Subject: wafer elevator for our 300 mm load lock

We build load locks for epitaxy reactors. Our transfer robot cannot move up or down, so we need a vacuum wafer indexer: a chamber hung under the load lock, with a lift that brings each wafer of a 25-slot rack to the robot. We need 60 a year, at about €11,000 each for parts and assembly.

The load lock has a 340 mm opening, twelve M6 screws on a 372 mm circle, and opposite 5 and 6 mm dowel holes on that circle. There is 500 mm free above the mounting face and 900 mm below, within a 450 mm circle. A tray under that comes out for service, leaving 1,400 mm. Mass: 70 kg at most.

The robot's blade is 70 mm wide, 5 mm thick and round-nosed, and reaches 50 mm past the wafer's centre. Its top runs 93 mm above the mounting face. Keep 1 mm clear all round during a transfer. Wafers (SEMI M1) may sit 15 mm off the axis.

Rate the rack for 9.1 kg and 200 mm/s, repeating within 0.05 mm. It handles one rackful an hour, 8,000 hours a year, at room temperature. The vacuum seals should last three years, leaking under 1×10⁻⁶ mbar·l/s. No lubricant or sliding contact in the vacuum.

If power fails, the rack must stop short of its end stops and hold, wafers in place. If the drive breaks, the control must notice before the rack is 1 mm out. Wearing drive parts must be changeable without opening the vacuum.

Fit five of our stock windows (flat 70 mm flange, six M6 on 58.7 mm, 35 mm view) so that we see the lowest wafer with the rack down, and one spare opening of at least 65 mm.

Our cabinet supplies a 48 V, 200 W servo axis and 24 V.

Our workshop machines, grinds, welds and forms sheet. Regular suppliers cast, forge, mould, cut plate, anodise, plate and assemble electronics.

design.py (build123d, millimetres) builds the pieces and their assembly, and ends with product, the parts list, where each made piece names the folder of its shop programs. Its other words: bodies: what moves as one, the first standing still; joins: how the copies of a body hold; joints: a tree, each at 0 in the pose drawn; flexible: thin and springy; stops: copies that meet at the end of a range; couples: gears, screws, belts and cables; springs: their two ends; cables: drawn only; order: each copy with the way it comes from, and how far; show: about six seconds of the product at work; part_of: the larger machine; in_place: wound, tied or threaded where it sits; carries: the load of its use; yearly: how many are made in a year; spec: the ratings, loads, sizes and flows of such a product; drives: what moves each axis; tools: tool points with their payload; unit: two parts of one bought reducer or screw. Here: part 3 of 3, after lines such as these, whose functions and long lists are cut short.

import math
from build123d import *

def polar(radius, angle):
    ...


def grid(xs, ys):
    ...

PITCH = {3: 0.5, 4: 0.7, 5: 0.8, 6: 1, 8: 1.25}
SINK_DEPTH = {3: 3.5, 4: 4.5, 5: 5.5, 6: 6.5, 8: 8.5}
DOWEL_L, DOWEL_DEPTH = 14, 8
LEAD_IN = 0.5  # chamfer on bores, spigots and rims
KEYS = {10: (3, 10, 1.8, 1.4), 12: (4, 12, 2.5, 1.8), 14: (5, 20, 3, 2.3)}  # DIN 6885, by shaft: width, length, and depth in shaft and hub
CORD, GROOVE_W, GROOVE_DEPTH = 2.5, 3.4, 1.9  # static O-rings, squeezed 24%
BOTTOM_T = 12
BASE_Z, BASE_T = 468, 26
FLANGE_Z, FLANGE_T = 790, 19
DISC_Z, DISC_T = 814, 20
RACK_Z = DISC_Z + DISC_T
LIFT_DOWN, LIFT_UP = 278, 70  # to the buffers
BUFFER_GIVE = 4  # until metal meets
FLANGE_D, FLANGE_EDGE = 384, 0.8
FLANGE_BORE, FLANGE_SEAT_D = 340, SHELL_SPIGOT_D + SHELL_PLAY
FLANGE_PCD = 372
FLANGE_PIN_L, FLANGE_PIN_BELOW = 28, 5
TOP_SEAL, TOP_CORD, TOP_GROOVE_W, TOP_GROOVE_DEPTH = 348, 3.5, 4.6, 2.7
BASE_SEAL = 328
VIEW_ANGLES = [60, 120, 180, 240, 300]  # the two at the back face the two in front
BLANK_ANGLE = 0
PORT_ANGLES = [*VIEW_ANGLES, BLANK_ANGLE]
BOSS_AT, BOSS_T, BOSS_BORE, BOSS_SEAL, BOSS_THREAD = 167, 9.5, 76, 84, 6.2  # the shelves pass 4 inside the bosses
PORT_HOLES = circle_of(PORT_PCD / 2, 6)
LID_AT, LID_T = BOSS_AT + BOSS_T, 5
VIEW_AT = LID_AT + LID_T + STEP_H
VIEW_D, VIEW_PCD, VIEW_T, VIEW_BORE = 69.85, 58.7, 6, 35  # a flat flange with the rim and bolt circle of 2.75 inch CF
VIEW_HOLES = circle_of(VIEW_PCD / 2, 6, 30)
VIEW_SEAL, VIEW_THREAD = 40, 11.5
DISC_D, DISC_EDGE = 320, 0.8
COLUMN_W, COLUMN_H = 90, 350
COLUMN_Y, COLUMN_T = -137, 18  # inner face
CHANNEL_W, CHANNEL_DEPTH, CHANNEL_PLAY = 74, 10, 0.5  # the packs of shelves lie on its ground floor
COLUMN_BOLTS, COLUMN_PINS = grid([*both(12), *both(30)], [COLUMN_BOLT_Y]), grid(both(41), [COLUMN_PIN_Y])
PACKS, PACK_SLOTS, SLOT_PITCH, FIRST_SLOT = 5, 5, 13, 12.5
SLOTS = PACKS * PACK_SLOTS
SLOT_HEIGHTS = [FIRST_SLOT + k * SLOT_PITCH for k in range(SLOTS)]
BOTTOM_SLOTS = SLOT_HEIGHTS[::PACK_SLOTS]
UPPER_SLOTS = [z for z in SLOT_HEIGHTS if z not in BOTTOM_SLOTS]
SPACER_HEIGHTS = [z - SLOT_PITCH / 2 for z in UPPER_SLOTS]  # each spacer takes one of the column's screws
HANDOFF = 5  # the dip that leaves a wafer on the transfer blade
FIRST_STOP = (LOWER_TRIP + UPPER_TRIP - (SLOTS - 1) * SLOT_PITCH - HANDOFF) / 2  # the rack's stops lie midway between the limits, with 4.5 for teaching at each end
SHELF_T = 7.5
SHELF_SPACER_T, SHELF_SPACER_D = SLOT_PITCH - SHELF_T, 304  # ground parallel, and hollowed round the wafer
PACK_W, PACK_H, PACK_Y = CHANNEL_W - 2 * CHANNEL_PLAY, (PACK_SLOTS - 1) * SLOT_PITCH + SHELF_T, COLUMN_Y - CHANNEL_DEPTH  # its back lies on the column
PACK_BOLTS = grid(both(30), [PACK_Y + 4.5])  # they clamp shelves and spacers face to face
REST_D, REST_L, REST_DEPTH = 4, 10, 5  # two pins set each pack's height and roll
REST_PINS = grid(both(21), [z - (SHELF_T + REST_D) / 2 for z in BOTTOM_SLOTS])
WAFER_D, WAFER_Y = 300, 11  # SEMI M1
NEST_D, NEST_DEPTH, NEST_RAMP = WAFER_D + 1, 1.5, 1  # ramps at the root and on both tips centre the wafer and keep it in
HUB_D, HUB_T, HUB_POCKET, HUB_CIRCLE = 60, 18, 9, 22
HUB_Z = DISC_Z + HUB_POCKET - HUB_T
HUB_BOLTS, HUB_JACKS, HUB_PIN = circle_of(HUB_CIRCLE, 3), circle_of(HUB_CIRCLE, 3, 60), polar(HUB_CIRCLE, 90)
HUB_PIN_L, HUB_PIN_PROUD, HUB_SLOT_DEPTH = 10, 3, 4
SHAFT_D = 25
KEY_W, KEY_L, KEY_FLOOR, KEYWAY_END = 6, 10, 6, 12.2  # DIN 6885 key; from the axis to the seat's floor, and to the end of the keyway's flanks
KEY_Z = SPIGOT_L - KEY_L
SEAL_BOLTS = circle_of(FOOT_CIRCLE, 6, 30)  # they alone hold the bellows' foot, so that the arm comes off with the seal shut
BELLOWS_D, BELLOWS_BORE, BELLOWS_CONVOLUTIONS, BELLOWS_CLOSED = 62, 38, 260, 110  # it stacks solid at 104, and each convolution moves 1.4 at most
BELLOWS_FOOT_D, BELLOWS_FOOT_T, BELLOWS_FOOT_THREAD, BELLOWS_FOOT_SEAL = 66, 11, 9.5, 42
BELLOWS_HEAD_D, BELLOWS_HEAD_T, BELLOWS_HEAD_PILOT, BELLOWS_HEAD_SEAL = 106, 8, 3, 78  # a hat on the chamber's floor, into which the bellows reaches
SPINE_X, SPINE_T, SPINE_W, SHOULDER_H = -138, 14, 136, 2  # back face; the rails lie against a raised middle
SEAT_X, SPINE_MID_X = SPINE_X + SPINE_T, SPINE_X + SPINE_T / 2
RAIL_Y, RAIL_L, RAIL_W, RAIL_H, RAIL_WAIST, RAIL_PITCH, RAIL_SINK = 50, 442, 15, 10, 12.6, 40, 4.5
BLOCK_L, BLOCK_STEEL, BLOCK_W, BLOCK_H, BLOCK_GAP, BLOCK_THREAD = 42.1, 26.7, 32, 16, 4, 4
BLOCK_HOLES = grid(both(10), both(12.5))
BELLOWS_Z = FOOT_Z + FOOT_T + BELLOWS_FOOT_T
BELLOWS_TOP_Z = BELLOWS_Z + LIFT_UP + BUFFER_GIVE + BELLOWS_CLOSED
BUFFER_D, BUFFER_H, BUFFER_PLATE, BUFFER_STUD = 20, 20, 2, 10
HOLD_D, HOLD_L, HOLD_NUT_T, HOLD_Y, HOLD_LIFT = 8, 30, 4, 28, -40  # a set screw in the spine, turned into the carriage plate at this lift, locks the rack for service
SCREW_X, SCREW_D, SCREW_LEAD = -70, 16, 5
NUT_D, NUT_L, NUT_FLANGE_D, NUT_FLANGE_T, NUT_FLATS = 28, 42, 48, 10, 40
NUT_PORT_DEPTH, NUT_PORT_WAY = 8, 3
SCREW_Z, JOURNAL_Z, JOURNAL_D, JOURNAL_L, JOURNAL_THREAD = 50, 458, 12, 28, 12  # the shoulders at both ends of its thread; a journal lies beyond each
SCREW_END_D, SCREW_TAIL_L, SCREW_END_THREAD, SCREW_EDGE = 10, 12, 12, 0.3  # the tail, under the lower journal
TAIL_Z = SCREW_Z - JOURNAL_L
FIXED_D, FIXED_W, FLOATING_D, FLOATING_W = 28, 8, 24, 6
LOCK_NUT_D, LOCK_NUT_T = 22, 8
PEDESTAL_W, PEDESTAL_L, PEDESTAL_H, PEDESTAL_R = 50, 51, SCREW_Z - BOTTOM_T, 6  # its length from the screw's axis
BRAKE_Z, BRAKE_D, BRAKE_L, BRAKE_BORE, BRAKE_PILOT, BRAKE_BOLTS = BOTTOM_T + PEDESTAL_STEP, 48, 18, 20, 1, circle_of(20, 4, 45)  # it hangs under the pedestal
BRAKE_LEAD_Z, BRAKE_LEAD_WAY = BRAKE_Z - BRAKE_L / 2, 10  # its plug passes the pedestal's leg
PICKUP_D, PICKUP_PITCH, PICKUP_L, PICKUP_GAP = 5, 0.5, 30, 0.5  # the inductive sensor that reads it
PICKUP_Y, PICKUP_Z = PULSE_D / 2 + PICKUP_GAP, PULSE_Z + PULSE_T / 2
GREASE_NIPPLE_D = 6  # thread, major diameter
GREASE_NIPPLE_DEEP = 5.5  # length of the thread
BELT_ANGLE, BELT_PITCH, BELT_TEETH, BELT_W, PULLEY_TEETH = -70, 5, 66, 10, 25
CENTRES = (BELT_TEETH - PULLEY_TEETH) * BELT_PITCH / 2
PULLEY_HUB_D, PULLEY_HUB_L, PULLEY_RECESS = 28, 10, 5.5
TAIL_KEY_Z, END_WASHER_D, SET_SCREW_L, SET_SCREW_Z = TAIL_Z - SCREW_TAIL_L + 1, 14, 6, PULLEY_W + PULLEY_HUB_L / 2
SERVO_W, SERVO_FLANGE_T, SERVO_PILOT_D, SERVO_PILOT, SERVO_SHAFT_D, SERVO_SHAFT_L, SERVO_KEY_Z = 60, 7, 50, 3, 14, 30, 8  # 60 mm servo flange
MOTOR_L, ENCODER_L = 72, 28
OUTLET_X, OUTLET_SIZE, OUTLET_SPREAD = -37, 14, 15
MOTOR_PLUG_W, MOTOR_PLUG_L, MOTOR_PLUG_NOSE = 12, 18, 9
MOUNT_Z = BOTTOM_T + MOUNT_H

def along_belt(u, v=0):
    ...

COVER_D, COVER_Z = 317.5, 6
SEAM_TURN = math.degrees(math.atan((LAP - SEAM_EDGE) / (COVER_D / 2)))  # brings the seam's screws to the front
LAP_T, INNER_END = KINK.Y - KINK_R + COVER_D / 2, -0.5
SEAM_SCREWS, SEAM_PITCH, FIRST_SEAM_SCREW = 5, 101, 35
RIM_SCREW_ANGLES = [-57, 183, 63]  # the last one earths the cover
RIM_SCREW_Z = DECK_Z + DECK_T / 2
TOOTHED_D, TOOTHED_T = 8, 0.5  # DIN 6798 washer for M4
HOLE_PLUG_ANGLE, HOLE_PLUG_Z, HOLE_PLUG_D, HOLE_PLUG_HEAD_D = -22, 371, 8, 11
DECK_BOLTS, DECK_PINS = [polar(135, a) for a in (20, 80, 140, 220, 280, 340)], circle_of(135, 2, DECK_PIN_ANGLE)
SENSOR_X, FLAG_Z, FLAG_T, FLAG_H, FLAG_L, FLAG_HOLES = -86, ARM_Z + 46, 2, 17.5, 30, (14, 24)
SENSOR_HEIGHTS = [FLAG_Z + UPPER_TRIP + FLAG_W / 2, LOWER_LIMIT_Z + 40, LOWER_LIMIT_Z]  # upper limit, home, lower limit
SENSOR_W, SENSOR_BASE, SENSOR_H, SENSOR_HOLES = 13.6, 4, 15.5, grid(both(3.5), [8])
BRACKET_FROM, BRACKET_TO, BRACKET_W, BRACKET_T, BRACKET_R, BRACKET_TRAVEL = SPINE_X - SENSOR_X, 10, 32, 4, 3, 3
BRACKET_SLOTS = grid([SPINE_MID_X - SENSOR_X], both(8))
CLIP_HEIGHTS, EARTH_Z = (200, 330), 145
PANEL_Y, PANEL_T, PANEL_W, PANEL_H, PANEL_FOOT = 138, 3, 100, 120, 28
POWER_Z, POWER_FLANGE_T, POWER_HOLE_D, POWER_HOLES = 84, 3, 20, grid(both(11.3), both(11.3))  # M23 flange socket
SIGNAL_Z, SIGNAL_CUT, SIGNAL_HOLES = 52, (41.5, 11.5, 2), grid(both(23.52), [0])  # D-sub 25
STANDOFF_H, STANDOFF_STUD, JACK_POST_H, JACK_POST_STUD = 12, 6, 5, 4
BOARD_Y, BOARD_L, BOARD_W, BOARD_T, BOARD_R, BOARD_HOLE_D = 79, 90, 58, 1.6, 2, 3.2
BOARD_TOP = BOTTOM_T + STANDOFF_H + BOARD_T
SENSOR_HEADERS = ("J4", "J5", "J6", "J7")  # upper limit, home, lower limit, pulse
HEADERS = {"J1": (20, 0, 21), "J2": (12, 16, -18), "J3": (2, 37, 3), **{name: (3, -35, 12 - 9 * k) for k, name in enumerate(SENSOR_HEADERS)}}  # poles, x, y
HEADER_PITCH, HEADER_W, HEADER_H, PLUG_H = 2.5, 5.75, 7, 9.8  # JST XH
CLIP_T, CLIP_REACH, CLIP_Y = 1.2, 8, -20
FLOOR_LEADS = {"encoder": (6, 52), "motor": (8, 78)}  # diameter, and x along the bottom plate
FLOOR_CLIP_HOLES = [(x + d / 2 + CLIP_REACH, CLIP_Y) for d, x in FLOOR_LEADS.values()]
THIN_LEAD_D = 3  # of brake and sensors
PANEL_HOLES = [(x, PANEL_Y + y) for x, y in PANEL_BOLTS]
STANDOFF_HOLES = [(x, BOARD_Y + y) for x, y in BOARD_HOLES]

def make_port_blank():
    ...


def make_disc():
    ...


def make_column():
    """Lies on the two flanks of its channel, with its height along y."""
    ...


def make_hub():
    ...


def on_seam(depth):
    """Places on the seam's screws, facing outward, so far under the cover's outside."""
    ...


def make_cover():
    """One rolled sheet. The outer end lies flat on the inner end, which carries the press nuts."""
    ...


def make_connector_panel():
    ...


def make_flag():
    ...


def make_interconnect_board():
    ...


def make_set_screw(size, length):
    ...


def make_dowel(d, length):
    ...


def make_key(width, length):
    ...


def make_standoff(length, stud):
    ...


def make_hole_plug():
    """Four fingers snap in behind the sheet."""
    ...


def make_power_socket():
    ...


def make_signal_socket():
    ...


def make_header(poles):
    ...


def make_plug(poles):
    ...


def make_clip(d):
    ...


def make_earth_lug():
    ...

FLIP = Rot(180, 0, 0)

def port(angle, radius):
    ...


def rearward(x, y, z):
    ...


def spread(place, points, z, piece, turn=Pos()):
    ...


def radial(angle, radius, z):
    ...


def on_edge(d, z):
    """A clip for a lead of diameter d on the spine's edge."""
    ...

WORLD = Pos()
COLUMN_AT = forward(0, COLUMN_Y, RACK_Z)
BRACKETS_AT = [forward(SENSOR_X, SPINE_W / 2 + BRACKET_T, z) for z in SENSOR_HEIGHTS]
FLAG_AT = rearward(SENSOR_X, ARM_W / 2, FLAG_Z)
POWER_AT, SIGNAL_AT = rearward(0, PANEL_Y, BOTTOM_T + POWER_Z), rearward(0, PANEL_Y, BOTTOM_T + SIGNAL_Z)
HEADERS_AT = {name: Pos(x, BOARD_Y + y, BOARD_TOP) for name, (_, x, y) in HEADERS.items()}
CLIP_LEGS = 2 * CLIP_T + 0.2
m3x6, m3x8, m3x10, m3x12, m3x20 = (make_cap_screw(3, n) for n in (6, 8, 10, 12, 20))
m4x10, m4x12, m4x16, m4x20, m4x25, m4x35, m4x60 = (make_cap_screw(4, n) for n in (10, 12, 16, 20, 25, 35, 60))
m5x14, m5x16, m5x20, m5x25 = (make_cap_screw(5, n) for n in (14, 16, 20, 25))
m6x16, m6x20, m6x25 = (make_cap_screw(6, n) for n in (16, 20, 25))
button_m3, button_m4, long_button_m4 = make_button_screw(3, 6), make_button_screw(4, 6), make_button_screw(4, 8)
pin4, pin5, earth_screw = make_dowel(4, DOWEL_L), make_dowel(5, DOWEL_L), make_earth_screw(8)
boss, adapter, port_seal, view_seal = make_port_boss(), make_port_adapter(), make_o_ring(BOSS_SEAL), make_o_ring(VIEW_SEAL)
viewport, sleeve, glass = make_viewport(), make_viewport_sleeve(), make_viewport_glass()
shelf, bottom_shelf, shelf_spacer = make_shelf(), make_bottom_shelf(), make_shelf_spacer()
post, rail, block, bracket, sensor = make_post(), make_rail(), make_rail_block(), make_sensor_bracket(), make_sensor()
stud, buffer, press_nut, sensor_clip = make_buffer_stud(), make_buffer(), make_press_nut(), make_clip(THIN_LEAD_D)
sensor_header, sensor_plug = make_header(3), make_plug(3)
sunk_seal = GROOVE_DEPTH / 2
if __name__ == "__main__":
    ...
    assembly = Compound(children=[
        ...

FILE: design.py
        *[port(a, LID_AT) * adapter for a in VIEW_ANGLES],  # Port adapter
        port(BLANK_ANGLE, LID_AT) * make_port_blank(),  # Port blank-1
        *[copy for a in PORT_ANGLES for copy in spread(port(a, LID_AT), PORT_HOLES, LID_T, m4x10)],  # Port screw
        *[port(a, VIEW_AT - sunk_seal) * view_seal for a in VIEW_ANGLES],  # Viewport seal
        *[port(a, VIEW_AT) * viewport for a in VIEW_ANGLES],  # Viewport flange
        *[port(a, VIEW_AT) * sleeve for a in VIEW_ANGLES],  # Viewport sleeve
        *[port(a, VIEW_AT) * glass for a in VIEW_ANGLES],  # Viewport glass
        *[copy for a in VIEW_ANGLES for copy in spread(port(a, VIEW_AT), VIEW_HOLES, VIEW_T, m6x16)],  # Viewport screw
        Pos(0, 0, HUB_Z) * make_hub(),  # Hub-1
        Pos(KEY_FLOOR, 0, HUB_Z + KEY_Z) * make_key(KEY_W, KEY_L),  # Shaft key-1
        Pos(0, 0, HUB_Z + HUB_T) * m6x16,  # Hub screw-1
        Pos(*HUB_PIN, HUB_Z + HUB_T + HUB_PIN_PROUD - HUB_PIN_L) * make_dowel(4, HUB_PIN_L),  # Hub dowel-1
        Pos(0, 0, DISC_Z) * make_disc(),  # Disc-1
        *spread(WORLD, HUB_BOLTS, RACK_Z - SINK_DEPTH[5], m5x16),  # Disc screw
        *spread(WORLD, HUB_JACKS, HUB_Z + HUB_T + 10, make_set_screw(5, 10)),  # Levelling screw
        COLUMN_AT * make_column(),  # Column-1
        *spread(WORLD, COLUMN_BOLTS, DISC_Z + SINK_DEPTH[4], m4x25, FLIP),  # Column screw
        *spread(WORLD, COLUMN_PINS, RACK_Z - DOWEL_L / 2, pin4),  # Column dowel
        *spread(COLUMN_AT, REST_PINS, CHANNEL_DEPTH + REST_DEPTH - LEAD_IN, make_dowel(REST_D, REST_L), FLIP),  # Rest pin
        *[Pos(0, 0, RACK_Z + z - SHELF_T / 2) * bottom_shelf for z in BOTTOM_SLOTS],  # Bottom shelf
        *[Pos(0, 0, RACK_Z + z - SHELF_T / 2) * shelf for z in UPPER_SLOTS],  # Shelf
        *[Pos(0, 0, RACK_Z + z - SHELF_SPACER_T / 2) * shelf_spacer for z in SPACER_HEIGHTS],  # Shelf spacer
        *[copy for z in BOTTOM_SLOTS for copy in spread(WORLD, PACK_BOLTS, RACK_Z + z - SHELF_T / 2 + PACK_H, m4x60)],  # Pack screw
        *spread(COLUMN_AT, grid([0], SPACER_HEIGHTS), COLUMN_T - SINK_DEPTH[3], m3x10),  # Shelf screw
        FLAG_AT * make_flag(),  # Flag-1
        *spread(FLAG_AT, grid(FLAG_HOLES, [0]), FLAG_T, m3x8),  # Flag screw
        *[place * bracket for place in BRACKETS_AT],  # Sensor bracket
        *[copy for place in BRACKETS_AT for copy in spread(place, BRACKET_SLOTS, 0, m4x10, FLIP)],  # Bracket screw
        *[place * Pos(0, 0, BRACKET_T) * sensor for place in BRACKETS_AT],  # Sensor
        *[copy for place in BRACKETS_AT for copy in spread(place, SENSOR_HOLES, BRACKET_T + SENSOR_BASE, m3x8)],  # Sensor screw
        Pos(0, PANEL_Y, BOTTOM_T) * make_connector_panel(),  # Connector panel-1
        *spread(WORLD, PANEL_HOLES, BOTTOM_T + PANEL_T, m4x10),  # Panel screw
        POWER_AT * make_power_socket(),  # Power socket-1
        *spread(POWER_AT, POWER_HOLES, POWER_FLANGE_T, button_m3),  # Socket screw
        SIGNAL_AT * make_signal_socket(),  # Signal socket-1
        *spread(SIGNAL_AT, SIGNAL_HOLES, 1, make_standoff(JACK_POST_H, JACK_POST_STUD)),  # Jack post
        *spread(WORLD, STANDOFF_HOLES, BOTTOM_T, make_standoff(STANDOFF_H, STANDOFF_STUD)),  # Standoff
        Pos(0, BOARD_Y, BOARD_TOP - BOARD_T) * make_interconnect_board(),  # Interconnect board-1
        *spread(WORLD, STANDOFF_HOLES, BOARD_TOP, m3x6),  # Board screw
        HEADERS_AT["J1"] * make_header(HEADERS["J1"][0]),  # Signal header-1
        HEADERS_AT["J1"] * make_plug(HEADERS["J1"][0]),  # Signal plug-1
        HEADERS_AT["J2"] * make_header(HEADERS["J2"][0]),  # Encoder header-1
        HEADERS_AT["J2"] * make_plug(HEADERS["J2"][0]),  # Encoder plug-1
        HEADERS_AT["J3"] * make_header(HEADERS["J3"][0]),  # Brake header-1
        HEADERS_AT["J3"] * make_plug(HEADERS["J3"][0]),  # Brake plug-1
        *[HEADERS_AT[name] * sensor_header for name in SENSOR_HEADERS],  # Sensor header
        *[HEADERS_AT[name] * sensor_plug for name in SENSOR_HEADERS],  # Sensor plug
        Pos(FLOOR_LEADS["encoder"][1], CLIP_Y, BOTTOM_T) * make_clip(FLOOR_LEADS["encoder"][0]),  # Encoder lead clip-1
        Pos(FLOOR_LEADS["motor"][1], CLIP_Y, BOTTOM_T) * make_clip(FLOOR_LEADS["motor"][0]),  # Motor lead clip-1
        *spread(WORLD, FLOOR_CLIP_HOLES, BOTTOM_T + CLIP_LEGS, m4x10),  # Clip screw
        *[on_edge(THIN_LEAD_D, z) * sensor_clip for z in CLIP_HEIGHTS],  # Sensor lead clip
        *[rearward(SPINE_MID_X, SPINE_W / 2 + CLIP_LEGS, z) * m4x10 for z in CLIP_HEIGHTS],  # Spine clip screw
        rearward(SPINE_MID_X, SPINE_W / 2, EARTH_Z) * make_earth_lug(),  # Earth lug-1
        rearward(SPINE_MID_X, SPINE_W / 2 + 0.8, EARTH_Z) * earth_screw,  # Earth screw-1
        Pos(0, 0, COVER_Z) * make_cover(),  # Cover-1
        *[Pos(0, 0, COVER_Z) * place * FLIP * press_nut for place in on_seam(LAP_T)],  # Press nut
        *[Pos(0, 0, COVER_Z) * place * button_m4 for place in on_seam(0)],  # Seam screw
        *[radial(a, COVER_D / 2, RIM_SCREW_Z) * long_button_m4 for a in RIM_SCREW_ANGLES[:-1]],  # Rim screw
        radial(RIM_SCREW_ANGLES[-1], COVER_D / 2, RIM_SCREW_Z) * earth_screw,  # Earth screw-2
        radial(HOLE_PLUG_ANGLE, COVER_D / 2, HOLE_PLUG_Z) * make_hole_plug(),  # Hole plug-1
    ])


# ---- The product

ALU, STAINLESS = "aluminium 6061-T6", "stainless steel 304"
RAILS = f"profile rail miniature 15, {RAIL_L} long, with two standard carriages, 4.61 kN"
BALL_SCREW = f"ball screw and nut 16 x 5, ground and preloaded, M6 grease port, thread {JOURNAL_Z - SCREW_Z} long, 10.9 kN, ends machined to order"
SERVO = "brushless servo motor 60 mm, 48 V 200 W, 0.64 N m, 3000 rpm, with encoder of 10000 counts, latching power plug and keyed shaft"

BRAKE = "spring-applied holding brake 0.6 N m, 24 V 7 W, 48 x 18, with hand release lever, keyed hub with bore 12"
BELLOWS = f"edge-welded bellows AM-350, 62 x 38, {BELLOWS_CONVOLUTIONS} convolutions of 0.1 leaf, closed {BELLOWS_CLOSED}, stroke {LIFT_DOWN + LIFT_UP + 2 * BUFFER_GIVE}, with end flanges"
VIEWPORT = "viewport, 35 mm view, on a flat flange 70 x 6 for an O-ring, six holes on a 58.7 circle"
BUFFER = "polyurethane stop buffer 20 x 20, 90 Shore A, with M6 stud"
FIXED_BEARING = "angular contact ball bearing 7001, 12 x 28 x 8, matched pair"
MOTOR_TORQUE, MOTOR_PEAK, EFFICIENCY = 0.64, 1.9, 0.87
THRUST = 2 * math.pi * EFFICIENCY * 1000 / SCREW_LEAD  # newtons for each newton metre at the motor
PAYLOAD = 9.1


def made(name, material, finish):
    return {name: {"folder": name.lower().replace(" ", "_"), "material": material, "finish": finish}}


def unit(name, material, finish, grams, *threads):
    return {"bought": name, "material": material, "finish": finish, "grams": grams, **({"threads": list(threads)} if threads else {})}


def thread(male, d, start, end, pitch=None):
    return {"male": male, "d": d, "pitch": pitch or PITCH[d], "from": list(start), "to": list(end)}


def standard(spec, *names):
    return {name: {"bought": spec, "finish": "stainless steel"} for name in names}


def seal(inner, cord=CORD):
    return {"bought": f"ORING {inner}x{cord}", "material": "rubber FKM", "finish": "black rubber"}


def pulley_unit(shaft, form, grams, *threads):
    return unit(f"timing pulley T5, {PULLEY_TEETH} teeth, {BELT_W} mm belt, bore {shaft} with keyway, {form}", "aluminium 6061", "aluminium", grams, *threads)


def key_unit(width, length):
    return unit(f"square-ended parallel key DIN6885 B {width} x {width} x {length}, stainless A4", "stainless steel", "stainless steel", round(0.0078 * width * width * length, 1))


def washer_screw_unit(name, size, shank, grams):
    return unit(name, "stainless steel", "stainless steel", grams, thread(True, size, (0, 0, 0), (0, 0, -shank)))


def standoff_unit(length, stud):
    return unit(f"brass pillar M3, {length} long, with a {stud} mm stud", "brass", "nickel", 0.2 * length,
                thread(True, 3, (0, 0, 0), (0, 0, -stud)), thread(False, 3, (0, 0, length), (0, 0, length - min(6, length - 1))))


def connector_pair(use, poles):
    name = f"wire-to-board connector JST XH, {poles} poles, 3 A, header and keyed plug"
    return {f"{use} header": unit(name, "pa66", "white plastic", 0.15 * poles), f"{use} plug": unit(name, "pa66", "white plastic", 0.15 * poles)}


def clip_unit(d):
    return {**unit(f"nylon P-clip {d} mm, 10 wide, M4, black", "pa6", "black plastic", 0.7), "flexible": True}


def copies(name, count, first=1):
    return [f"{name}-{k}" for k in range(first, first + count)]


def put(names, way=None, travel=30):
    return {"put": [names] if isinstance(names, str) else names, **({"from": list(way), "travel": travel} if way else {})}


def group(name, *steps):
    return {"group": name, "steps": list(steps)}


def lead(d, finish, *through):
    return {"d": d, "finish": finish, "through": [["frame", list(point), list(way)] for point, way in through]}


ABOVE, BELOW, RIGHT, LEFT, BACK, FRONT = (0, 0, 1), (0, 0, -1), (1, 0, 0), (-1, 0, 0), (0, 1, 0), (0, -1, 0)


def outward(angle):
    return *polar(1, angle), 0


def plug_top(name):
    return HEADERS[name][1], BOARD_Y + HEADERS[name][2], BOARD_TOP + PLUG_H


def above(point, height):
    return point[0], point[1], point[2] + height


def servo_lead(name, outlet_y, length, crown):
    """From its outlet on the servo, over it, and down to its clip on the bottom plate."""
    d, x = FLOOR_LEADS[name]
    start, low, y = (*along_belt(CENTRES + OUTLET_X, -outlet_y), MOUNT_Z + length), BOTTOM_T + CLIP_T + d / 2, CLIP_Y - 50
    return [(start, ABOVE), (((start[0] + x) / 2, y, crown), RIGHT), ((x, y, start[2]), BELOW), ((x, y, low + 42), BELOW),
            ((x, CLIP_Y - 8, low), BACK), ((x, CLIP_Y + 8, low), BACK), ((x, CLIP_Y + 38, low + 30), ABOVE)]


def clipped(d, top, bottom):
    """Down the spine's edge, through the clips for a lead of diameter d."""
    x, y = SPINE_MID_X + d / 2 + CLIP_REACH, SPINE_W / 2 + CLIP_T + d / 2
    return [((x, y, top + 6), BELOW), ((x, y, bottom - 6), BELOW)]


def sensor_outlet(k):
    return SENSOR_X + SENSOR_W / 2, SPINE_W / 2 - SENSOR_BASE / 2, SENSOR_HEIGHTS[k] - 5


def pack(k):
    """Stacked on a squaring fixture, with all backs against its upright, and clamped there."""
    first = (k - 1) * (PACK_SLOTS - 1) + 1
    layers = [put(f"{name}-{n}", ABOVE) for n in range(first, first + PACK_SLOTS - 1) for name in ("Shelf spacer", "Shelf")]
    return group(f"pack {k}", put(f"Bottom shelf-{k}"), *layers, put(copies("Pack screw", 2, 2 * k - 1), ABOVE, 70))


SHELVES = [*copies("Bottom shelf", PACKS), *copies("Shelf", len(UPPER_SLOTS))]
POWER_REAR, SIGNAL_REAR = (0, PANEL_Y - 14, BOTTOM_T + POWER_Z), (0, PANEL_Y - 10, BOTTOM_T + SIGNAL_Z)

product = {
    "name": "Vacuum wafer indexer with chamber, 300 mm",
    "yearly": 60,
    "part_of": "epitaxy reactor's load lock",
    "pieces": {
        **made("Chamber shell", STAINLESS, "brushed stainless steel"),
        **made("Top flange", STAINLESS, "stainless steel"),
        **made("Lower ring", STAINLESS, "stainless steel"),
        **made("Port boss", STAINLESS, "stainless steel"),
        **made("Port adapter", STAINLESS, "polished stainless steel"),
        **made("Port blank", STAINLESS, "polished stainless steel"),
        **made("Base plate", ALU, "aluminium"),
        **made("Disc", ALU, "aluminium"),
        **made("Column", STAINLESS, "#c4a48a stainless steel"),
        **made("Shelf", ALU, "#2f302e anodised aluminium"),  # hard anodised, which is dark without dye
        **made("Hub", STAINLESS, "stainless steel"),
        **made("Lift shaft", STAINLESS, "stainless steel"),
        **made("Shaft foot", STAINLESS, "stainless steel"),
        **made("Bottom plate", ALU, "black anodised aluminium"),
        **made("Top plate", ALU, "aluminium"),
        **made("Post", ALU, "aluminium"),
        **made("Spine", ALU, "aluminium"),
        **made("Carriage plate", ALU, "black anodised aluminium"),
        **made("Carriage arm", ALU, "black anodised aluminium"),
        **made("Bearing housing", ALU, "aluminium"),
        **made("Bearing cap", ALU, "aluminium"),
        **made("Bearing spacer", STAINLESS, "stainless steel"),
        **made("Bearing pedestal", ALU, "aluminium"),
        **made("Motor plate", ALU, "aluminium"),
        **made("Tension block", ALU, "aluminium"),
        **made("Cover", "aluminium 5052-H32", "#a2a2a4 matt aluminium"),
        **made("Belt cover", "aluminium 5052-H32", "black anodised aluminium"),
        **made("Connector panel", STAINLESS, "stainless steel"),
        **made("Flag", STAINLESS, "stainless steel"),
        **made("Sensor bracket", STAINLESS, "stainless steel"),
        **made("Interconnect board", "FR4", "green"),
        **made("Bottom shelf", ALU, "#2f302e anodised aluminium"),
        **made("Shelf spacer", STAINLESS, "stainless steel"),
        **made("Pulse wheel", STAINLESS, "stainless steel"),
        **standard("ISO4762 M3x6", "Board screw"),
        **standard("ISO4762 M3x8", "Flag screw", "Sensor screw"),
        **standard("ISO4762 M3x10", "Block screw", "Shelf screw"),
        **standard("ISO4762 M3x12", "Rail screw"),
        **standard("ISO4762 M3x20", "Brake screw"),
        **standard("ISO4762 M4x10", "Bracket screw", "Panel screw", "Clip screw", "Spine clip screw", "Port screw"),
        **standard("ISO4762 M4x12", "Bearing cap screw"),
        **standard("ISO4762 M4x16", "Seal screw"),
        **standard("ISO4762 M4x20", "Tension screw"),
        **standard("ISO4762 M4x25", "Column screw"),
        **standard("ISO4762 M4x35", "Tension block screw"),
        **standard("ISO4762 M4x60", "Pack screw"),
        **standard("ISO4762 M5x14", "Servo screw"),
        **standard("ISO4762 M5x16", "Disc screw", "Pedestal screw", "Housing screw"),
        **standard("ISO4762 M5x20", "Nut screw", "Bellows screw", "Foot screw"),
        **standard("ISO4762 M5x25", "Chamber screw"),
        **standard("ISO4762 M6x16", "Viewport screw", "Hub screw"),
        **standard("ISO4762 M6x20", "Lower frame screw", "Upper frame screw", "Arm screw"),
        **standard("ISO4762 M6x25", "Base screw"),
        **standard("ISO7380 M3x6", "Socket screw", "Belt cover screw"),
        **standard("ISO7380 M4x6", "Seam screw"),
        **standard("ISO7380 M4x8", "Rim screw"),
        **standard(f"ISO4035 M{PICKUP_D}x{PICKUP_PITCH}", "Pulse sensor nut"),
        **standard("ISO4026 M4x6", "Pulley set screw"),
        **standard("ISO4026 M5x10", "Levelling screw"),
        **standard(f"ISO4026 M{HOLD_D}x{HOLD_L}", "Rack lock screw"),
        **standard(f"ISO4035 M{HOLD_D}", "Rack lock nut"),
        **standard(f"ISO2338 4x{HUB_PIN_L}", "Hub dowel"),
        **standard(f"ISO2338 {REST_D}x{REST_L}", "Rest pin"),
        **standard(f"ISO2338 4x{DOWEL_L}", "Foot dowel", "Chamber dowel", "Column dowel", "Pedestal dowel"),
        **standard(f"ISO2338 5x{DOWEL_L}", "Spine dowel", "Arm dowel", "Base dowel", "Thick chamber dowel"),
        **standard(f"ISO2338 5x{FLANGE_PIN_L}", "Flange dowel"),
        **standard(f"ISO2338 6x{FLANGE_PIN_L}", "Thick flange dowel"),
        **standard("CLINCH M4", "Press nut"),
        "Motor plate screw": washer_screw_unit("socket cap screw M5 x 35 with captive washer", 5, 34, 7.3),
        "Pulley end screw": washer_screw_unit(f"socket cap screw M4 x 10 with captive washer {END_WASHER_D}", 4, 9, 3.1),
        "Earth screw": washer_screw_unit("button head screw M4 x 8 with captive toothed washer DIN 6798", 4, 8 - TOOTHED_T, 1.3),
        "Shaft key": key_unit(KEY_W, KEY_L),
        "Screw key": key_unit(*KEYS[SCREW_END_D][:2]),
        "Brake key": key_unit(*KEYS[JOURNAL_D][:2]),
        "Motor key": key_unit(*KEYS[SERVO_SHAFT_D][:2]),
        "Hole plug": unit("hole plug 8 mm, domed head 11, panel 0.8 to 2.5", "pa66", "black plastic", 0.31),
        "Top seal": seal(TOP_SEAL, TOP_CORD),
        "Base seal": seal(BASE_SEAL),
        "Port seal": seal(BOSS_SEAL),
        "Viewport seal": seal(VIEW_SEAL),
        "Bellows foot seal": seal(BELLOWS_FOOT_SEAL),
        "Bellows head seal": seal(BELLOWS_HEAD_SEAL),
        "Viewport flange": unit(VIEWPORT, STAINLESS, "#4a4d50 stainless steel", 125),
        "Viewport sleeve": unit(VIEWPORT, STAINLESS, "polished stainless steel", 30),
        "Viewport glass": unit(VIEWPORT, "glass", "clear", 12),
        "Bellows": {**unit(BELLOWS, "stainless steel", "stainless steel", 800), "flexible": True},
        "Bellows foot": unit(BELLOWS, STAINLESS, "stainless steel", 193, *[thread(False, 4, (x, y, 0), (x, y, BELLOWS_FOOT_THREAD)) for x, y in SEAL_BOLTS]),
        "Bellows head": unit(BELLOWS, STAINLESS, "stainless steel", 517),
        "Rail": unit(RAILS, "bearing steel", "ground steel", 468),
        "Rail block": unit(RAILS, "bearing steel", "ground steel", 59, *[thread(False, 3, (x, y, BLOCK_H), (x, y, BLOCK_H - BLOCK_THREAD)) for x, y in BLOCK_HOLES]),
        "Ball screw": unit(BALL_SCREW, "bearing steel", "bright steel", 660, thread(True, JOURNAL_D, (0, 0, JOURNAL_Z + JOURNAL_L), (0, 0, JOURNAL_Z + JOURNAL_L - JOURNAL_THREAD), 1),
                           thread(False, 4, (0, 0, TAIL_Z - SCREW_TAIL_L), (0, 0, TAIL_Z - SCREW_TAIL_L + SCREW_END_THREAD))),
        "Ball nut": unit(BALL_SCREW, "bearing steel", "grey steel", 195,
                         thread(False, GREASE_NIPPLE_D, (0, -NUT_FLANGE_D / 2, NUT_FLANGE_T / 2), (0, NUT_PORT_DEPTH - NUT_FLANGE_D / 2, NUT_FLANGE_T / 2))),
        "Grease nipple": unit("grease nipple M6, DIN 71412 A, straight", "zinc steel", "zinc steel", 3.1, thread(True, GREASE_NIPPLE_D, (0, 0, -GREASE_NIPPLE_DEEP), (0, 0, 0))),
        "Screw brake": unit(BRAKE, "steel", "zinc steel", 185),
        "Brake rotor": unit(BRAKE, "steel", "blackened steel", 30),
        "Fixed bearing inner ring": unit(FIXED_BEARING, "bearing steel", "bright steel", 7),
        "Fixed bearing outer ring": unit(FIXED_BEARING, "bearing steel", "bright steel", 16),
        "Floating bearing inner ring": {"bought": "BEARING 6901"},
        "Floating bearing outer ring": {"bought": "BEARING 6901"},
        "Lock nut": unit("precision bearing lock nut M12 x 1, 22 x 8, with its own locking screw", "steel", "blackened steel", 15, thread(False, JOURNAL_D, (0, 0, 0), (0, 0, LOCK_NUT_T), 1)),
        "Circlip": unit("shaft circlip DIN 471 12 x 1, groove 11.5 x 1.1", "spring steel", "blackened spring steel", 0.5),
        "Buffer stud": unit(BUFFER, "zinc steel", "zinc steel", 7, thread(True, 6, (0, 0, 0), (0, 0, -BUFFER_STUD))),
        "Buffer": unit(BUFFER, "polyurethane rubber", "black rubber", 6.7),
        "Screw pulley": pulley_unit(SCREW_END_D, "one flange", 42),
        "Motor pulley": pulley_unit(SERVO_SHAFT_D, "two flanges and hub", 54, thread(False, 4, (0, SERVO_SHAFT_D / 2, SET_SCREW_Z), (0, PULLEY_HUB_D / 2, SET_SCREW_Z))),
        "Belt": {**unit("timing belt T5, 10 wide, endless, 330 long, 66 teeth", "rubber", "black rubber", 7.9), "flexible": True},
        "Servo motor": unit(SERVO, "aluminium", "black paint", 830),
        "Servo encoder": unit(SERVO, "plastic", "black plastic", 90),
        "Servo shaft": unit(SERVO, "steel", "bright steel", 110),
        "Motor plug": unit(SERVO, "plastic", "black plastic", 6),
        "Sensor": unit("slotted photoelectric sensor, 5 mm slot, 24 V 15 mA, NPN, on in light", "plastic", "black plastic", 4),
        "Pulse sensor": unit("inductive proximity sensor M5 x 0.5, 30 long, flush, range 1.5 mm, 3 kHz, 24 V 10 mA, NPN", "stainless steel", "stainless steel", 4,
                             thread(True, PICKUP_D, (0, 0, 0), (0, 0, PICKUP_L), PICKUP_PITCH)),
        "Power socket": unit("circular power connector M23, flange socket, 4 pins, 630 V 28 A, earth pin bonded to its shell", "zinc", "nickel", 45),
        "Signal socket": unit("D-sub socket, 25 pins, solder cups, 5 A", "steel", "nickel", 12),
        "Jack post": standoff_unit(JACK_POST_H, JACK_POST_STUD),
        "Standoff": standoff_unit(STANDOFF_H, STANDOFF_STUD),
        **connector_pair("Signal", HEADERS["J1"][0]),
        **connector_pair("Encoder", HEADERS["J2"][0]),
        **connector_pair("Brake", HEADERS["J3"][0]),
        **connector_pair("Sensor", HEADERS["J4"][0]),
        **{f"{name.capitalize()} lead clip": clip_unit(d) for name, (d, _) in FLOOR_LEADS.items()},
        "Sensor lead clip": clip_unit(THIN_LEAD_D),
        "Earth lug": unit("insulated earth eyelet for an M4 screw and 1.5 mm2 wire", "copper, tinned", "tin", 0.8),
    },
    "bodies": {
        "frame": [],
        "carriage": [
            *copies("Rail block", 4), "Carriage plate-1", *copies("Block screw", 16), "Carriage arm-1", *copies("Arm screw", 4), *copies("Arm dowel", 2), "Ball nut-1", *copies("Nut screw", 6),
            "Grease nipple-1", "Flag-1", *copies("Flag screw", 2), "Shaft foot-1", "Lift shaft-1", "Foot dowel-1", *copies("Foot screw", 4), *copies("Seal screw", 6),
            "Bellows foot seal-1", "Bellows foot-1",
            "Hub-1", "Shaft key-1", "Hub screw-1", "Hub dowel-1", "Disc-1", *copies("Disc screw", 3), *copies("Levelling screw", 3),
            "Column-1", *copies("Column screw", len(COLUMN_BOLTS)), *copies("Column dowel", 2), *copies("Rest pin", len(REST_PINS)),
            *SHELVES, *copies("Shelf spacer", len(SPACER_HEIGHTS)), *copies("Pack screw", 2 * PACKS), *copies("Shelf screw", len(SPACER_HEIGHTS)),
        ],
        "screw": [
            "Ball screw-1", *copies("Fixed bearing inner ring", 2), "Bearing spacer-1", "Lock nut-1", "Brake key-1", "Brake rotor-1", "Circlip-1",
            "Floating bearing inner ring-1", "Screw key-1", "Pulse wheel-1", "Screw pulley-1", "Pulley end screw-1",
        ],
        "rotor": ["Servo shaft-1", "Motor key-1", "Motor pulley-1", "Pulley set screw-1"],
    },
    "joins": [
        # TIG welds, all on the vacuum side.
        *[["Chamber shell-1", other, "weld"] for other in ("Top flange-1", "Lower ring-1", *copies("Port boss", 6))],
        ["Lift shaft-1", "Shaft foot-1", "weld"],
        *[[pin, owner, "press"] for name, count, owner in (
            ("Spine dowel", 4, "Spine-1"), ("Arm dowel", 2, "Carriage arm-1"), ("Foot dowel", 1, "Carriage arm-1"), ("Base dowel", 2, "Base plate-1"),
            ("Chamber dowel", 1, "Lower ring-1"), ("Thick chamber dowel", 1, "Lower ring-1"), ("Flange dowel", 1, "Top flange-1"), ("Thick flange dowel", 1, "Top flange-1"),
            ("Pedestal dowel", 2, "Bottom plate-1"), ("Hub dowel", 1, "Hub-1"), ("Column dowel", 2, "Disc-1"), ("Rest pin", len(REST_PINS), "Column-1"), ("Press nut", SEAM_SCREWS, "Cover-1"),
        ) for pin in copies(name, count)],
        ["Circlip-1", "Ball screw-1", "snap"],
        ["Hole plug-1", "Cover-1", "snap"],
        ["Top seal-1", "Top flange-1", "rests"],
        *[[header, "Interconnect board-1", "solder"] for header in ("Signal header-1", "Encoder header-1", "Brake header-1", *copies("Sensor header", len(SENSOR_HEADERS)))],
    ],
    "joints": [
        {"name": "lift", "type": "slide", "on": "frame", "moves": "carriage", "at": [0, 0, RACK_Z], "axis": [0, 0, 1], "range": [-LIFT_DOWN, LIFT_UP]},
        {"name": "screw", "type": "hinge", "on": "frame", "moves": "screw", "at": [SCREW_X, 0, JOURNAL_Z + FIXED_W], "axis": [0, 0, 1]},
        {"name": "rotor", "type": "hinge", "on": "frame", "moves": "rotor", "at": [*along_belt(CENTRES), MOUNT_Z], "axis": [0, 0, 1]},
    ],
    "stops": [
        {"joint": "lift", "at": -LIFT_DOWN, "between": ["Carriage plate-1", "Buffer-1"]},
        {"joint": "lift", "at": LIFT_UP, "between": ["Carriage plate-1", "Buffer-3"]},
    ],
    "couples": [
        {"follows": "screw", "drive": "lift", "ratio": -360 / SCREW_LEAD, "between": ["Ball screw-1", "Ball nut-1"], "unit": True},
        {"follows": "rotor", "drive": "screw", "between": ["Motor pulley-1", "Screw pulley-1"], "belt": "Belt-1"},
    ],
    # The bellows is a seal that stretches with the lift, and carries no load
    "springs": [{"copy": "Bellows-1", "from": ["carriage", [0, 0, BELLOWS_Z]], "to": ["frame", [0, 0, BELLOWS_TOP_Z]]}],
    # The loaded carriage weighs 240 N, and vacuum in the bellows lifts 200 N; the brake holds three times either.
    # With its lever held, a key in the pulley's end screw winds the rack by hand.
    "drives": [{"joint": "lift", "by": ["Servo motor-1", "Servo shaft-1"], "rated": round(MOTOR_TORQUE * THRUST), "peak": round(MOTOR_PEAK * THRUST), "speed": 200, "brake": True}],
    "tools": [{"on": f"Shelf-{UPPER_SLOTS.index(SLOT_HEIGHTS[SLOTS // 2]) + 1}", "at": [0, WAFER_Y, RACK_Z + SLOT_HEIGHTS[SLOTS // 2] + SHELF_T / 2 - NEST_DEPTH], "payload_kg": PAYLOAD}],
    # The controller stands in its own cabinet. Its stop loop cuts the motor's and the brake's supply, and the brake closes.
    # It counts the pulse wheel's edges against the motor's encoder, and trips when they differ by 0.5 of lift, as after a belt break, whatever the load.
    # Motor: 48 V from the cabinet's amplifier, 6 A rated and 18 A peak, by the M23 socket and a shielded lead of 4 x 1.5 mm2.
    # Brake: 24 V, 0.3 A, from the cabinet's brake output by the D-sub socket, J1 and J3; the board clamps its back swing at 38 V, so that it closes in about 20 ms.
    # Encoder and Hall signals: 5 V, 0.2 A, from the amplifier by the D-sub socket, J1 and J2.
    # Upper limit, home and lower limit: 24 V, 15 mA each, by J1, the board's fuse and J4, J5 and J6, to the controller's inputs.
    # These inputs are pulled up in the cabinet, and only a lit sensor pulls its line down: a lost supply or lead reads as a limit.
    # Pulse sensor: 24 V, 10 mA, 400 Hz at full speed, by J1, the same fuse and J7, to the controller's counter; if it falls silent, the next move trips.
    # Earth: from the M23 socket's earth pin and shell to the lug on the spine. Spine, top plate and base plate are bare and screwed to each other and to the chamber;
    # a toothed washer bites through the cover's anodising.
    # The cabinet fuses each supply. The 10 W that motor and brake lose in holding leave by the frame and the cover.
    "cables": [
        lead(FLOOR_LEADS["motor"][0], "orange rubber", *servo_lead("motor", OUTLET_SPREAD, MOTOR_L + MOTOR_PLUG_L, 200), ((60, 70, POWER_REAR[2]), (-1, 1, 0)), ((34, 86, POWER_REAR[2]), (-5, 1, 0)), (POWER_REAR, BACK)),
        lead(FLOOR_LEADS["encoder"][0], "green rubber", *servo_lead("encoder", -OUTLET_SPREAD, MOTOR_L + ENCODER_L, 175), ((34, 40, 72), (-1, 1, 0)), (above(plug_top("J2"), 8), BELOW), (plug_top("J2"), BELOW)),
        lead(THIN_LEAD_D, "black rubber", ((SCREW_X, BRAKE_D / 2, BRAKE_LEAD_Z), BACK), ((SCREW_X, PEDESTAL_L + 8, BRAKE_LEAD_Z), BACK), ((-50, 77.5, 44), RIGHT), ((-20, 77.5, 48), RIGHT),
             ((22, 82, 58), RIGHT), (above(plug_top("J3"), 8), BELOW), (plug_top("J3"), BELOW)),
        lead(THIN_LEAD_D, "grey rubber", (sensor_outlet(0), RIGHT), ((-64, 72, 394), BELOW), ((-92, 76, 372), LEFT), *clipped(THIN_LEAD_D, *reversed(CLIP_HEIGHTS)),
             ((-95, 74, 172), RIGHT), ((-50, 80, 135), (1, 0, -2)), (above(plug_top("J4"), 35), BELOW), (plug_top("J4"), BELOW)),
        lead(THIN_LEAD_D, "grey rubber", (sensor_outlet(1), RIGHT), ((-62, 70, sensor_outlet(1)[2]), RIGHT), (above(plug_top("J5"), 25), BELOW), (plug_top("J5"), BELOW)),
        lead(THIN_LEAD_D, "grey rubber", (sensor_outlet(2), RIGHT), ((-55, 69, sensor_outlet(2)[2]), RIGHT), (above(plug_top("J6"), 10), BELOW), (plug_top("J6"), BELOW)),
        lead(THIN_LEAD_D, "grey rubber", ((SCREW_X, PICKUP_Y + PICKUP_L, PICKUP_Z), BACK), ((-57, 66, 34), ABOVE), ((-46, 64, 51), RIGHT), (above(plug_top("J7"), 4), BELOW), (plug_top("J7"), BELOW)),
        lead(7, "grey rubber", (SIGNAL_REAR, FRONT), (plug_top("J1"), BELOW)),
        lead(3, "green rubber", ((-6, *POWER_REAR[1:]), FRONT), ((-30, 102, 104), LEFT), ((SPINE_MID_X + 32, SPINE_W / 2 + 2, EARTH_Z), LEFT), ((SPINE_MID_X + 18, SPINE_W / 2 + 2, EARTH_Z), LEFT)),
    ],
    "order": [
        put("Bottom plate-1"),
        *[put([f"Buffer stud-{k}", f"Buffer-{k}"], ABOVE) for k in (1, 2)],
        put(copies("Pedestal dowel", 2), ABOVE),
        put("Bearing pedestal-1", ABOVE),
        put(copies("Pedestal screw", 2), BELOW),
        put("Pulse sensor-1", BACK),
        put("Pulse sensor nut-1", BACK),
        group("servo", put(["Servo motor-1", "Servo encoder-1", "Servo shaft-1"]), put("Motor key-1", outward(BELT_ANGLE), 10), put("Motor pulley-1", BELOW),
              put("Pulley set screw-1", outward(BELT_ANGLE + 90), 12), put("Motor plate-1", BELOW, 40), put(copies("Servo screw", 4), ABOVE, 110)),
        put("@servo", ABOVE, 40),
        put(copies("Motor plate screw", 4), ABOVE, 120),
        put("Tension block-1", ABOVE),
        put(copies("Tension block screw", 2), ABOVE, 40),
        put("Motor plug-1", ABOVE),
        put(copies("Standoff", 4), ABOVE),
        group("board", put("Interconnect board-1"), *[put([f"{use} header-{k}", f"{use} plug-{k}"], ABOVE) for use, count in (("Signal", 1), ("Encoder", 1), ("Brake", 1), ("Sensor", len(SENSOR_HEADERS)))
                                                      for k in range(1, count + 1)]),
        put("@board", ABOVE),
        put(copies("Board screw", 4), ABOVE),
        group("panel", put("Connector panel-1"), put(["Power socket-1", "Signal socket-1"], BACK), put([*copies("Socket screw", 4), *copies("Jack post", 2)], BACK)),
        put("@panel", ABOVE),
        put(copies("Panel screw", 2), ABOVE),
        put(["Encoder lead clip-1", "Motor lead clip-1"], ABOVE),
        put(copies("Clip screw", 2), ABOVE),
        group("arm", put("Carriage arm-1"), put(copies("Arm dowel", 2), LEFT), put("Foot dowel-1", ABOVE)),
        group("deck", put("Top plate-1"), put("Bearing housing-1", BELOW), put(copies("Housing screw", 4), BELOW), *[put([f"Buffer stud-{k}", f"Buffer-{k}"], BELOW) for k in (3, 4)]),
        group(
            "axis", put("Spine-1"), put(copies("Spine dowel", 2), BELOW), put(copies("Spine dowel", 2, 3), ABOVE),
            put("Rack lock screw-1", LEFT), put("Rack lock nut-1", LEFT),  # flush with the spine's face, clear of the carriage
            put(copies("Rail", 2), RIGHT), put(copies("Rail screw", 22), RIGHT), put(copies("Rail block", 4), ABOVE, 170),
            put("Carriage plate-1", RIGHT), put(copies("Block screw", 16), RIGHT), put("@arm", RIGHT), put(copies("Arm screw", 4), LEFT, 60),
            put("@deck", ABOVE), put(copies("Post", 2), BELOW), put(copies("Upper frame screw", 5), ABOVE),
            put(["Ball screw-1", "Ball nut-1"], BELOW, 480), put(copies("Nut screw", 6), BELOW),  # tightened once the bearings are in, with the carriage up
            put("Grease nipple-1", FRONT),
            *[put([f"Fixed bearing inner ring-{k}", f"Fixed bearing outer ring-{k}"], ABOVE, 50) for k in (1, 2)],
            put("Bearing spacer-1", ABOVE), put("Lock nut-1", ABOVE), put("Bearing cap-1", ABOVE), put(copies("Bearing cap screw", 4), ABOVE),
            put(["Floating bearing inner ring-1", "Floating bearing outer ring-1"], BELOW, 50), put("Brake key-1", outward(BELT_ANGLE + 180), 10),
        ),
        put("@axis", ABOVE, 60),
        put(copies("Lower frame screw", 5), BELOW),  # tightened with the carriage down, which lines the floating bearing up with the nut
        put(["Screw brake-1", "Brake rotor-1"], BELOW, 50),  # through the bottom plate's window, the way it is changed in service
        put(copies("Brake screw", 4), BELOW, 50),
        put("Circlip-1", BELOW),
        {"put": ["Screw key-1"], "path": [[*polar(5, BELT_ANGLE + 180), 0], [0, 0, -30]]},
        put("Pulse wheel-1", BELOW),
        {"put": ["Belt-1"], "in_place": "threaded"},  # through the same window, slack over the motor's pulley; the screw's pulley then rises into it
        put("Screw pulley-1", BELOW),
        put("Pulley end screw-1", BELOW),
        put("Tension screw-1", outward(BELT_ANGLE)),
        put("Belt cover-1", BELOW),
        put(copies("Belt cover screw", 4), BELOW),
        put("Flag-1", BACK),
        put(copies("Flag screw", 2), BACK),
        *[step for k in (1, 2, 3) for step in (
            group(f"sensor {k}", put(f"Sensor bracket-{k}"), put(f"Sensor-{k}", FRONT), put(copies("Sensor screw", 2, 2 * k - 1), FRONT)), put(f"@sensor {k}", BACK))],
        put(copies("Bracket screw", 6), BACK),
        put([*copies("Sensor lead clip", 2), "Earth lug-1"], BACK),
        put([*copies("Spine clip screw", 2), "Earth screw-1"], BACK),
        group("base", put("Base plate-1"), put(copies("Base dowel", 2), BELOW)),
        put("@base", ABOVE),
        *[{"put": [f"Base screw-{k}"], "path": [[0, 0, -35], [x, y, 0]]} for k, (x, y) in enumerate(DECK_BOLTS, 1)],
        put("Bellows head seal-1", ABOVE),
        group("shaft", put("Shaft foot-1"), put("Lift shaft-1", ABOVE), put("Bellows foot seal-1", ABOVE, 510),
              put(["Bellows head-1", "Bellows-1", "Bellows foot-1"], ABOVE, 510), put(copies("Seal screw", 6), BELOW)),
        put("@shaft", ABOVE, 200),
        put(copies("Bellows screw", 6), ABOVE),
        put(copies("Foot screw", 4), BELOW),
        put("Base seal-1", ABOVE),
        group(
            "chamber", put("Chamber shell-1"), put("Lower ring-1", BELOW), put("Top flange-1", ABOVE),  # welded first, so that they hold the shell round when its ports are cut
            *[put(f"Port boss-{k}", outward(a)) for k, a in enumerate(PORT_ANGLES, 1)],
            put(["Flange dowel-1", "Thick flange dowel-1"], ABOVE), put(["Chamber dowel-1", "Thick chamber dowel-1"], BELOW),
            *[step for k, a in enumerate(PORT_ANGLES, 1) for step in (
                put(f"Port seal-{k}", outward(a)), put("Port blank-1" if a == BLANK_ANGLE else f"Port adapter-{k}", outward(a)), put(copies("Port screw", 6, 6 * k - 5), outward(a)))],
            *[step for k, a in enumerate(VIEW_ANGLES, 1) for step in (
                put(f"Viewport seal-{k}", outward(a)), put([f"Viewport {part}-{k}" for part in ("flange", "sleeve", "glass")], outward(a)), put(copies("Viewport screw", 6, 6 * k - 5), outward(a)))],
        ),
        put("@chamber", ABOVE, 340),
        put(copies("Chamber screw", 12), BELOW, 40),
        put("Top seal-1", ABOVE),
        put("Shaft key-1", RIGHT),
        group("hub", put("Hub-1"), put("Hub dowel-1", ABOVE)),  # pressed on the bench, so that brake, screw and rails take no press force
        put("@hub", ABOVE),
        put("Hub screw-1", ABOVE),
        group("column", put("Column-1"), put(copies("Rest pin", len(REST_PINS)), BACK)),
        *[pack(k) for k in range(1, PACKS + 1)],
        group("rack", put("Disc-1"), put(copies("Column dowel", 2), ABOVE), put(copies("Levelling screw", 3), ABOVE), put("@column", ABOVE), put(copies("Column screw", len(COLUMN_BOLTS)), BELOW, 40),
              *[put(f"@pack {k}", BACK) for k in range(1, PACKS + 1)], put(copies("Shelf screw", len(SPACER_HEIGHTS)), FRONT)),
        put("@rack", ABOVE),
        put(copies("Disc screw", 3), ABOVE),
        group("cover", put("Cover-1"), put(copies("Press nut", SEAM_SCREWS), outward(SEAM_TURN + 90), 10)),
        put("@cover", BELOW, 470),  # while the unit hangs on the leak tester; the seam is still undone and sprung open, and is drawn snug afterwards
        put(copies("Seam screw", SEAM_SCREWS), outward(SEAM_TURN - 90)),
        *[put(name, outward(a)) for name, a in zip((*copies("Rim screw", 2), "Earth screw-2"), RIM_SCREW_ANGLES)],
        put("Hole plug-1", outward(HOLE_PLUG_ANGLE)),
    ],
    "show": [
        {"move": {"lift": FIRST_STOP}, "seconds": 2.4},
        *[{"move": {"lift": FIRST_STOP + slot * SLOT_PITCH + rise}, "seconds": seconds} for slot in (8, 16) for rise, seconds in ((HANDOFF, 1.2), (0, 0.4))],
        {"move": {"lift": 0}, "seconds": 1.2},
    ],
    "carries": [{"on": SHELVES, "newtons": round(PAYLOAD * 9.81)}],
    "spec": {
        "grams": 62000,
        "size": [None, FLANGE_D, RACK_Z + COLUMN_H],
        "mates": [["Top flange-1", f"PCD {FLANGE_PCD}"]],
        "volts": 48,
        "watts": 200,
        "loads": [{"in": "Chamber shell-1", "bar": 1}],  # the air presses from outside
        # The bellows is pumped out from the chamber's mouth, round the disc and along the shaft.
        "flows": [{"of": "vacuum", "bar": 1, "in": [(FLANGE_BORE + DISC_D) / 4, 0, FLANGE_Z], "out": [(SHAFT_D + BELLOWS_BORE) / 4, 0, BASE_Z], "bore": 2}],
    },
}
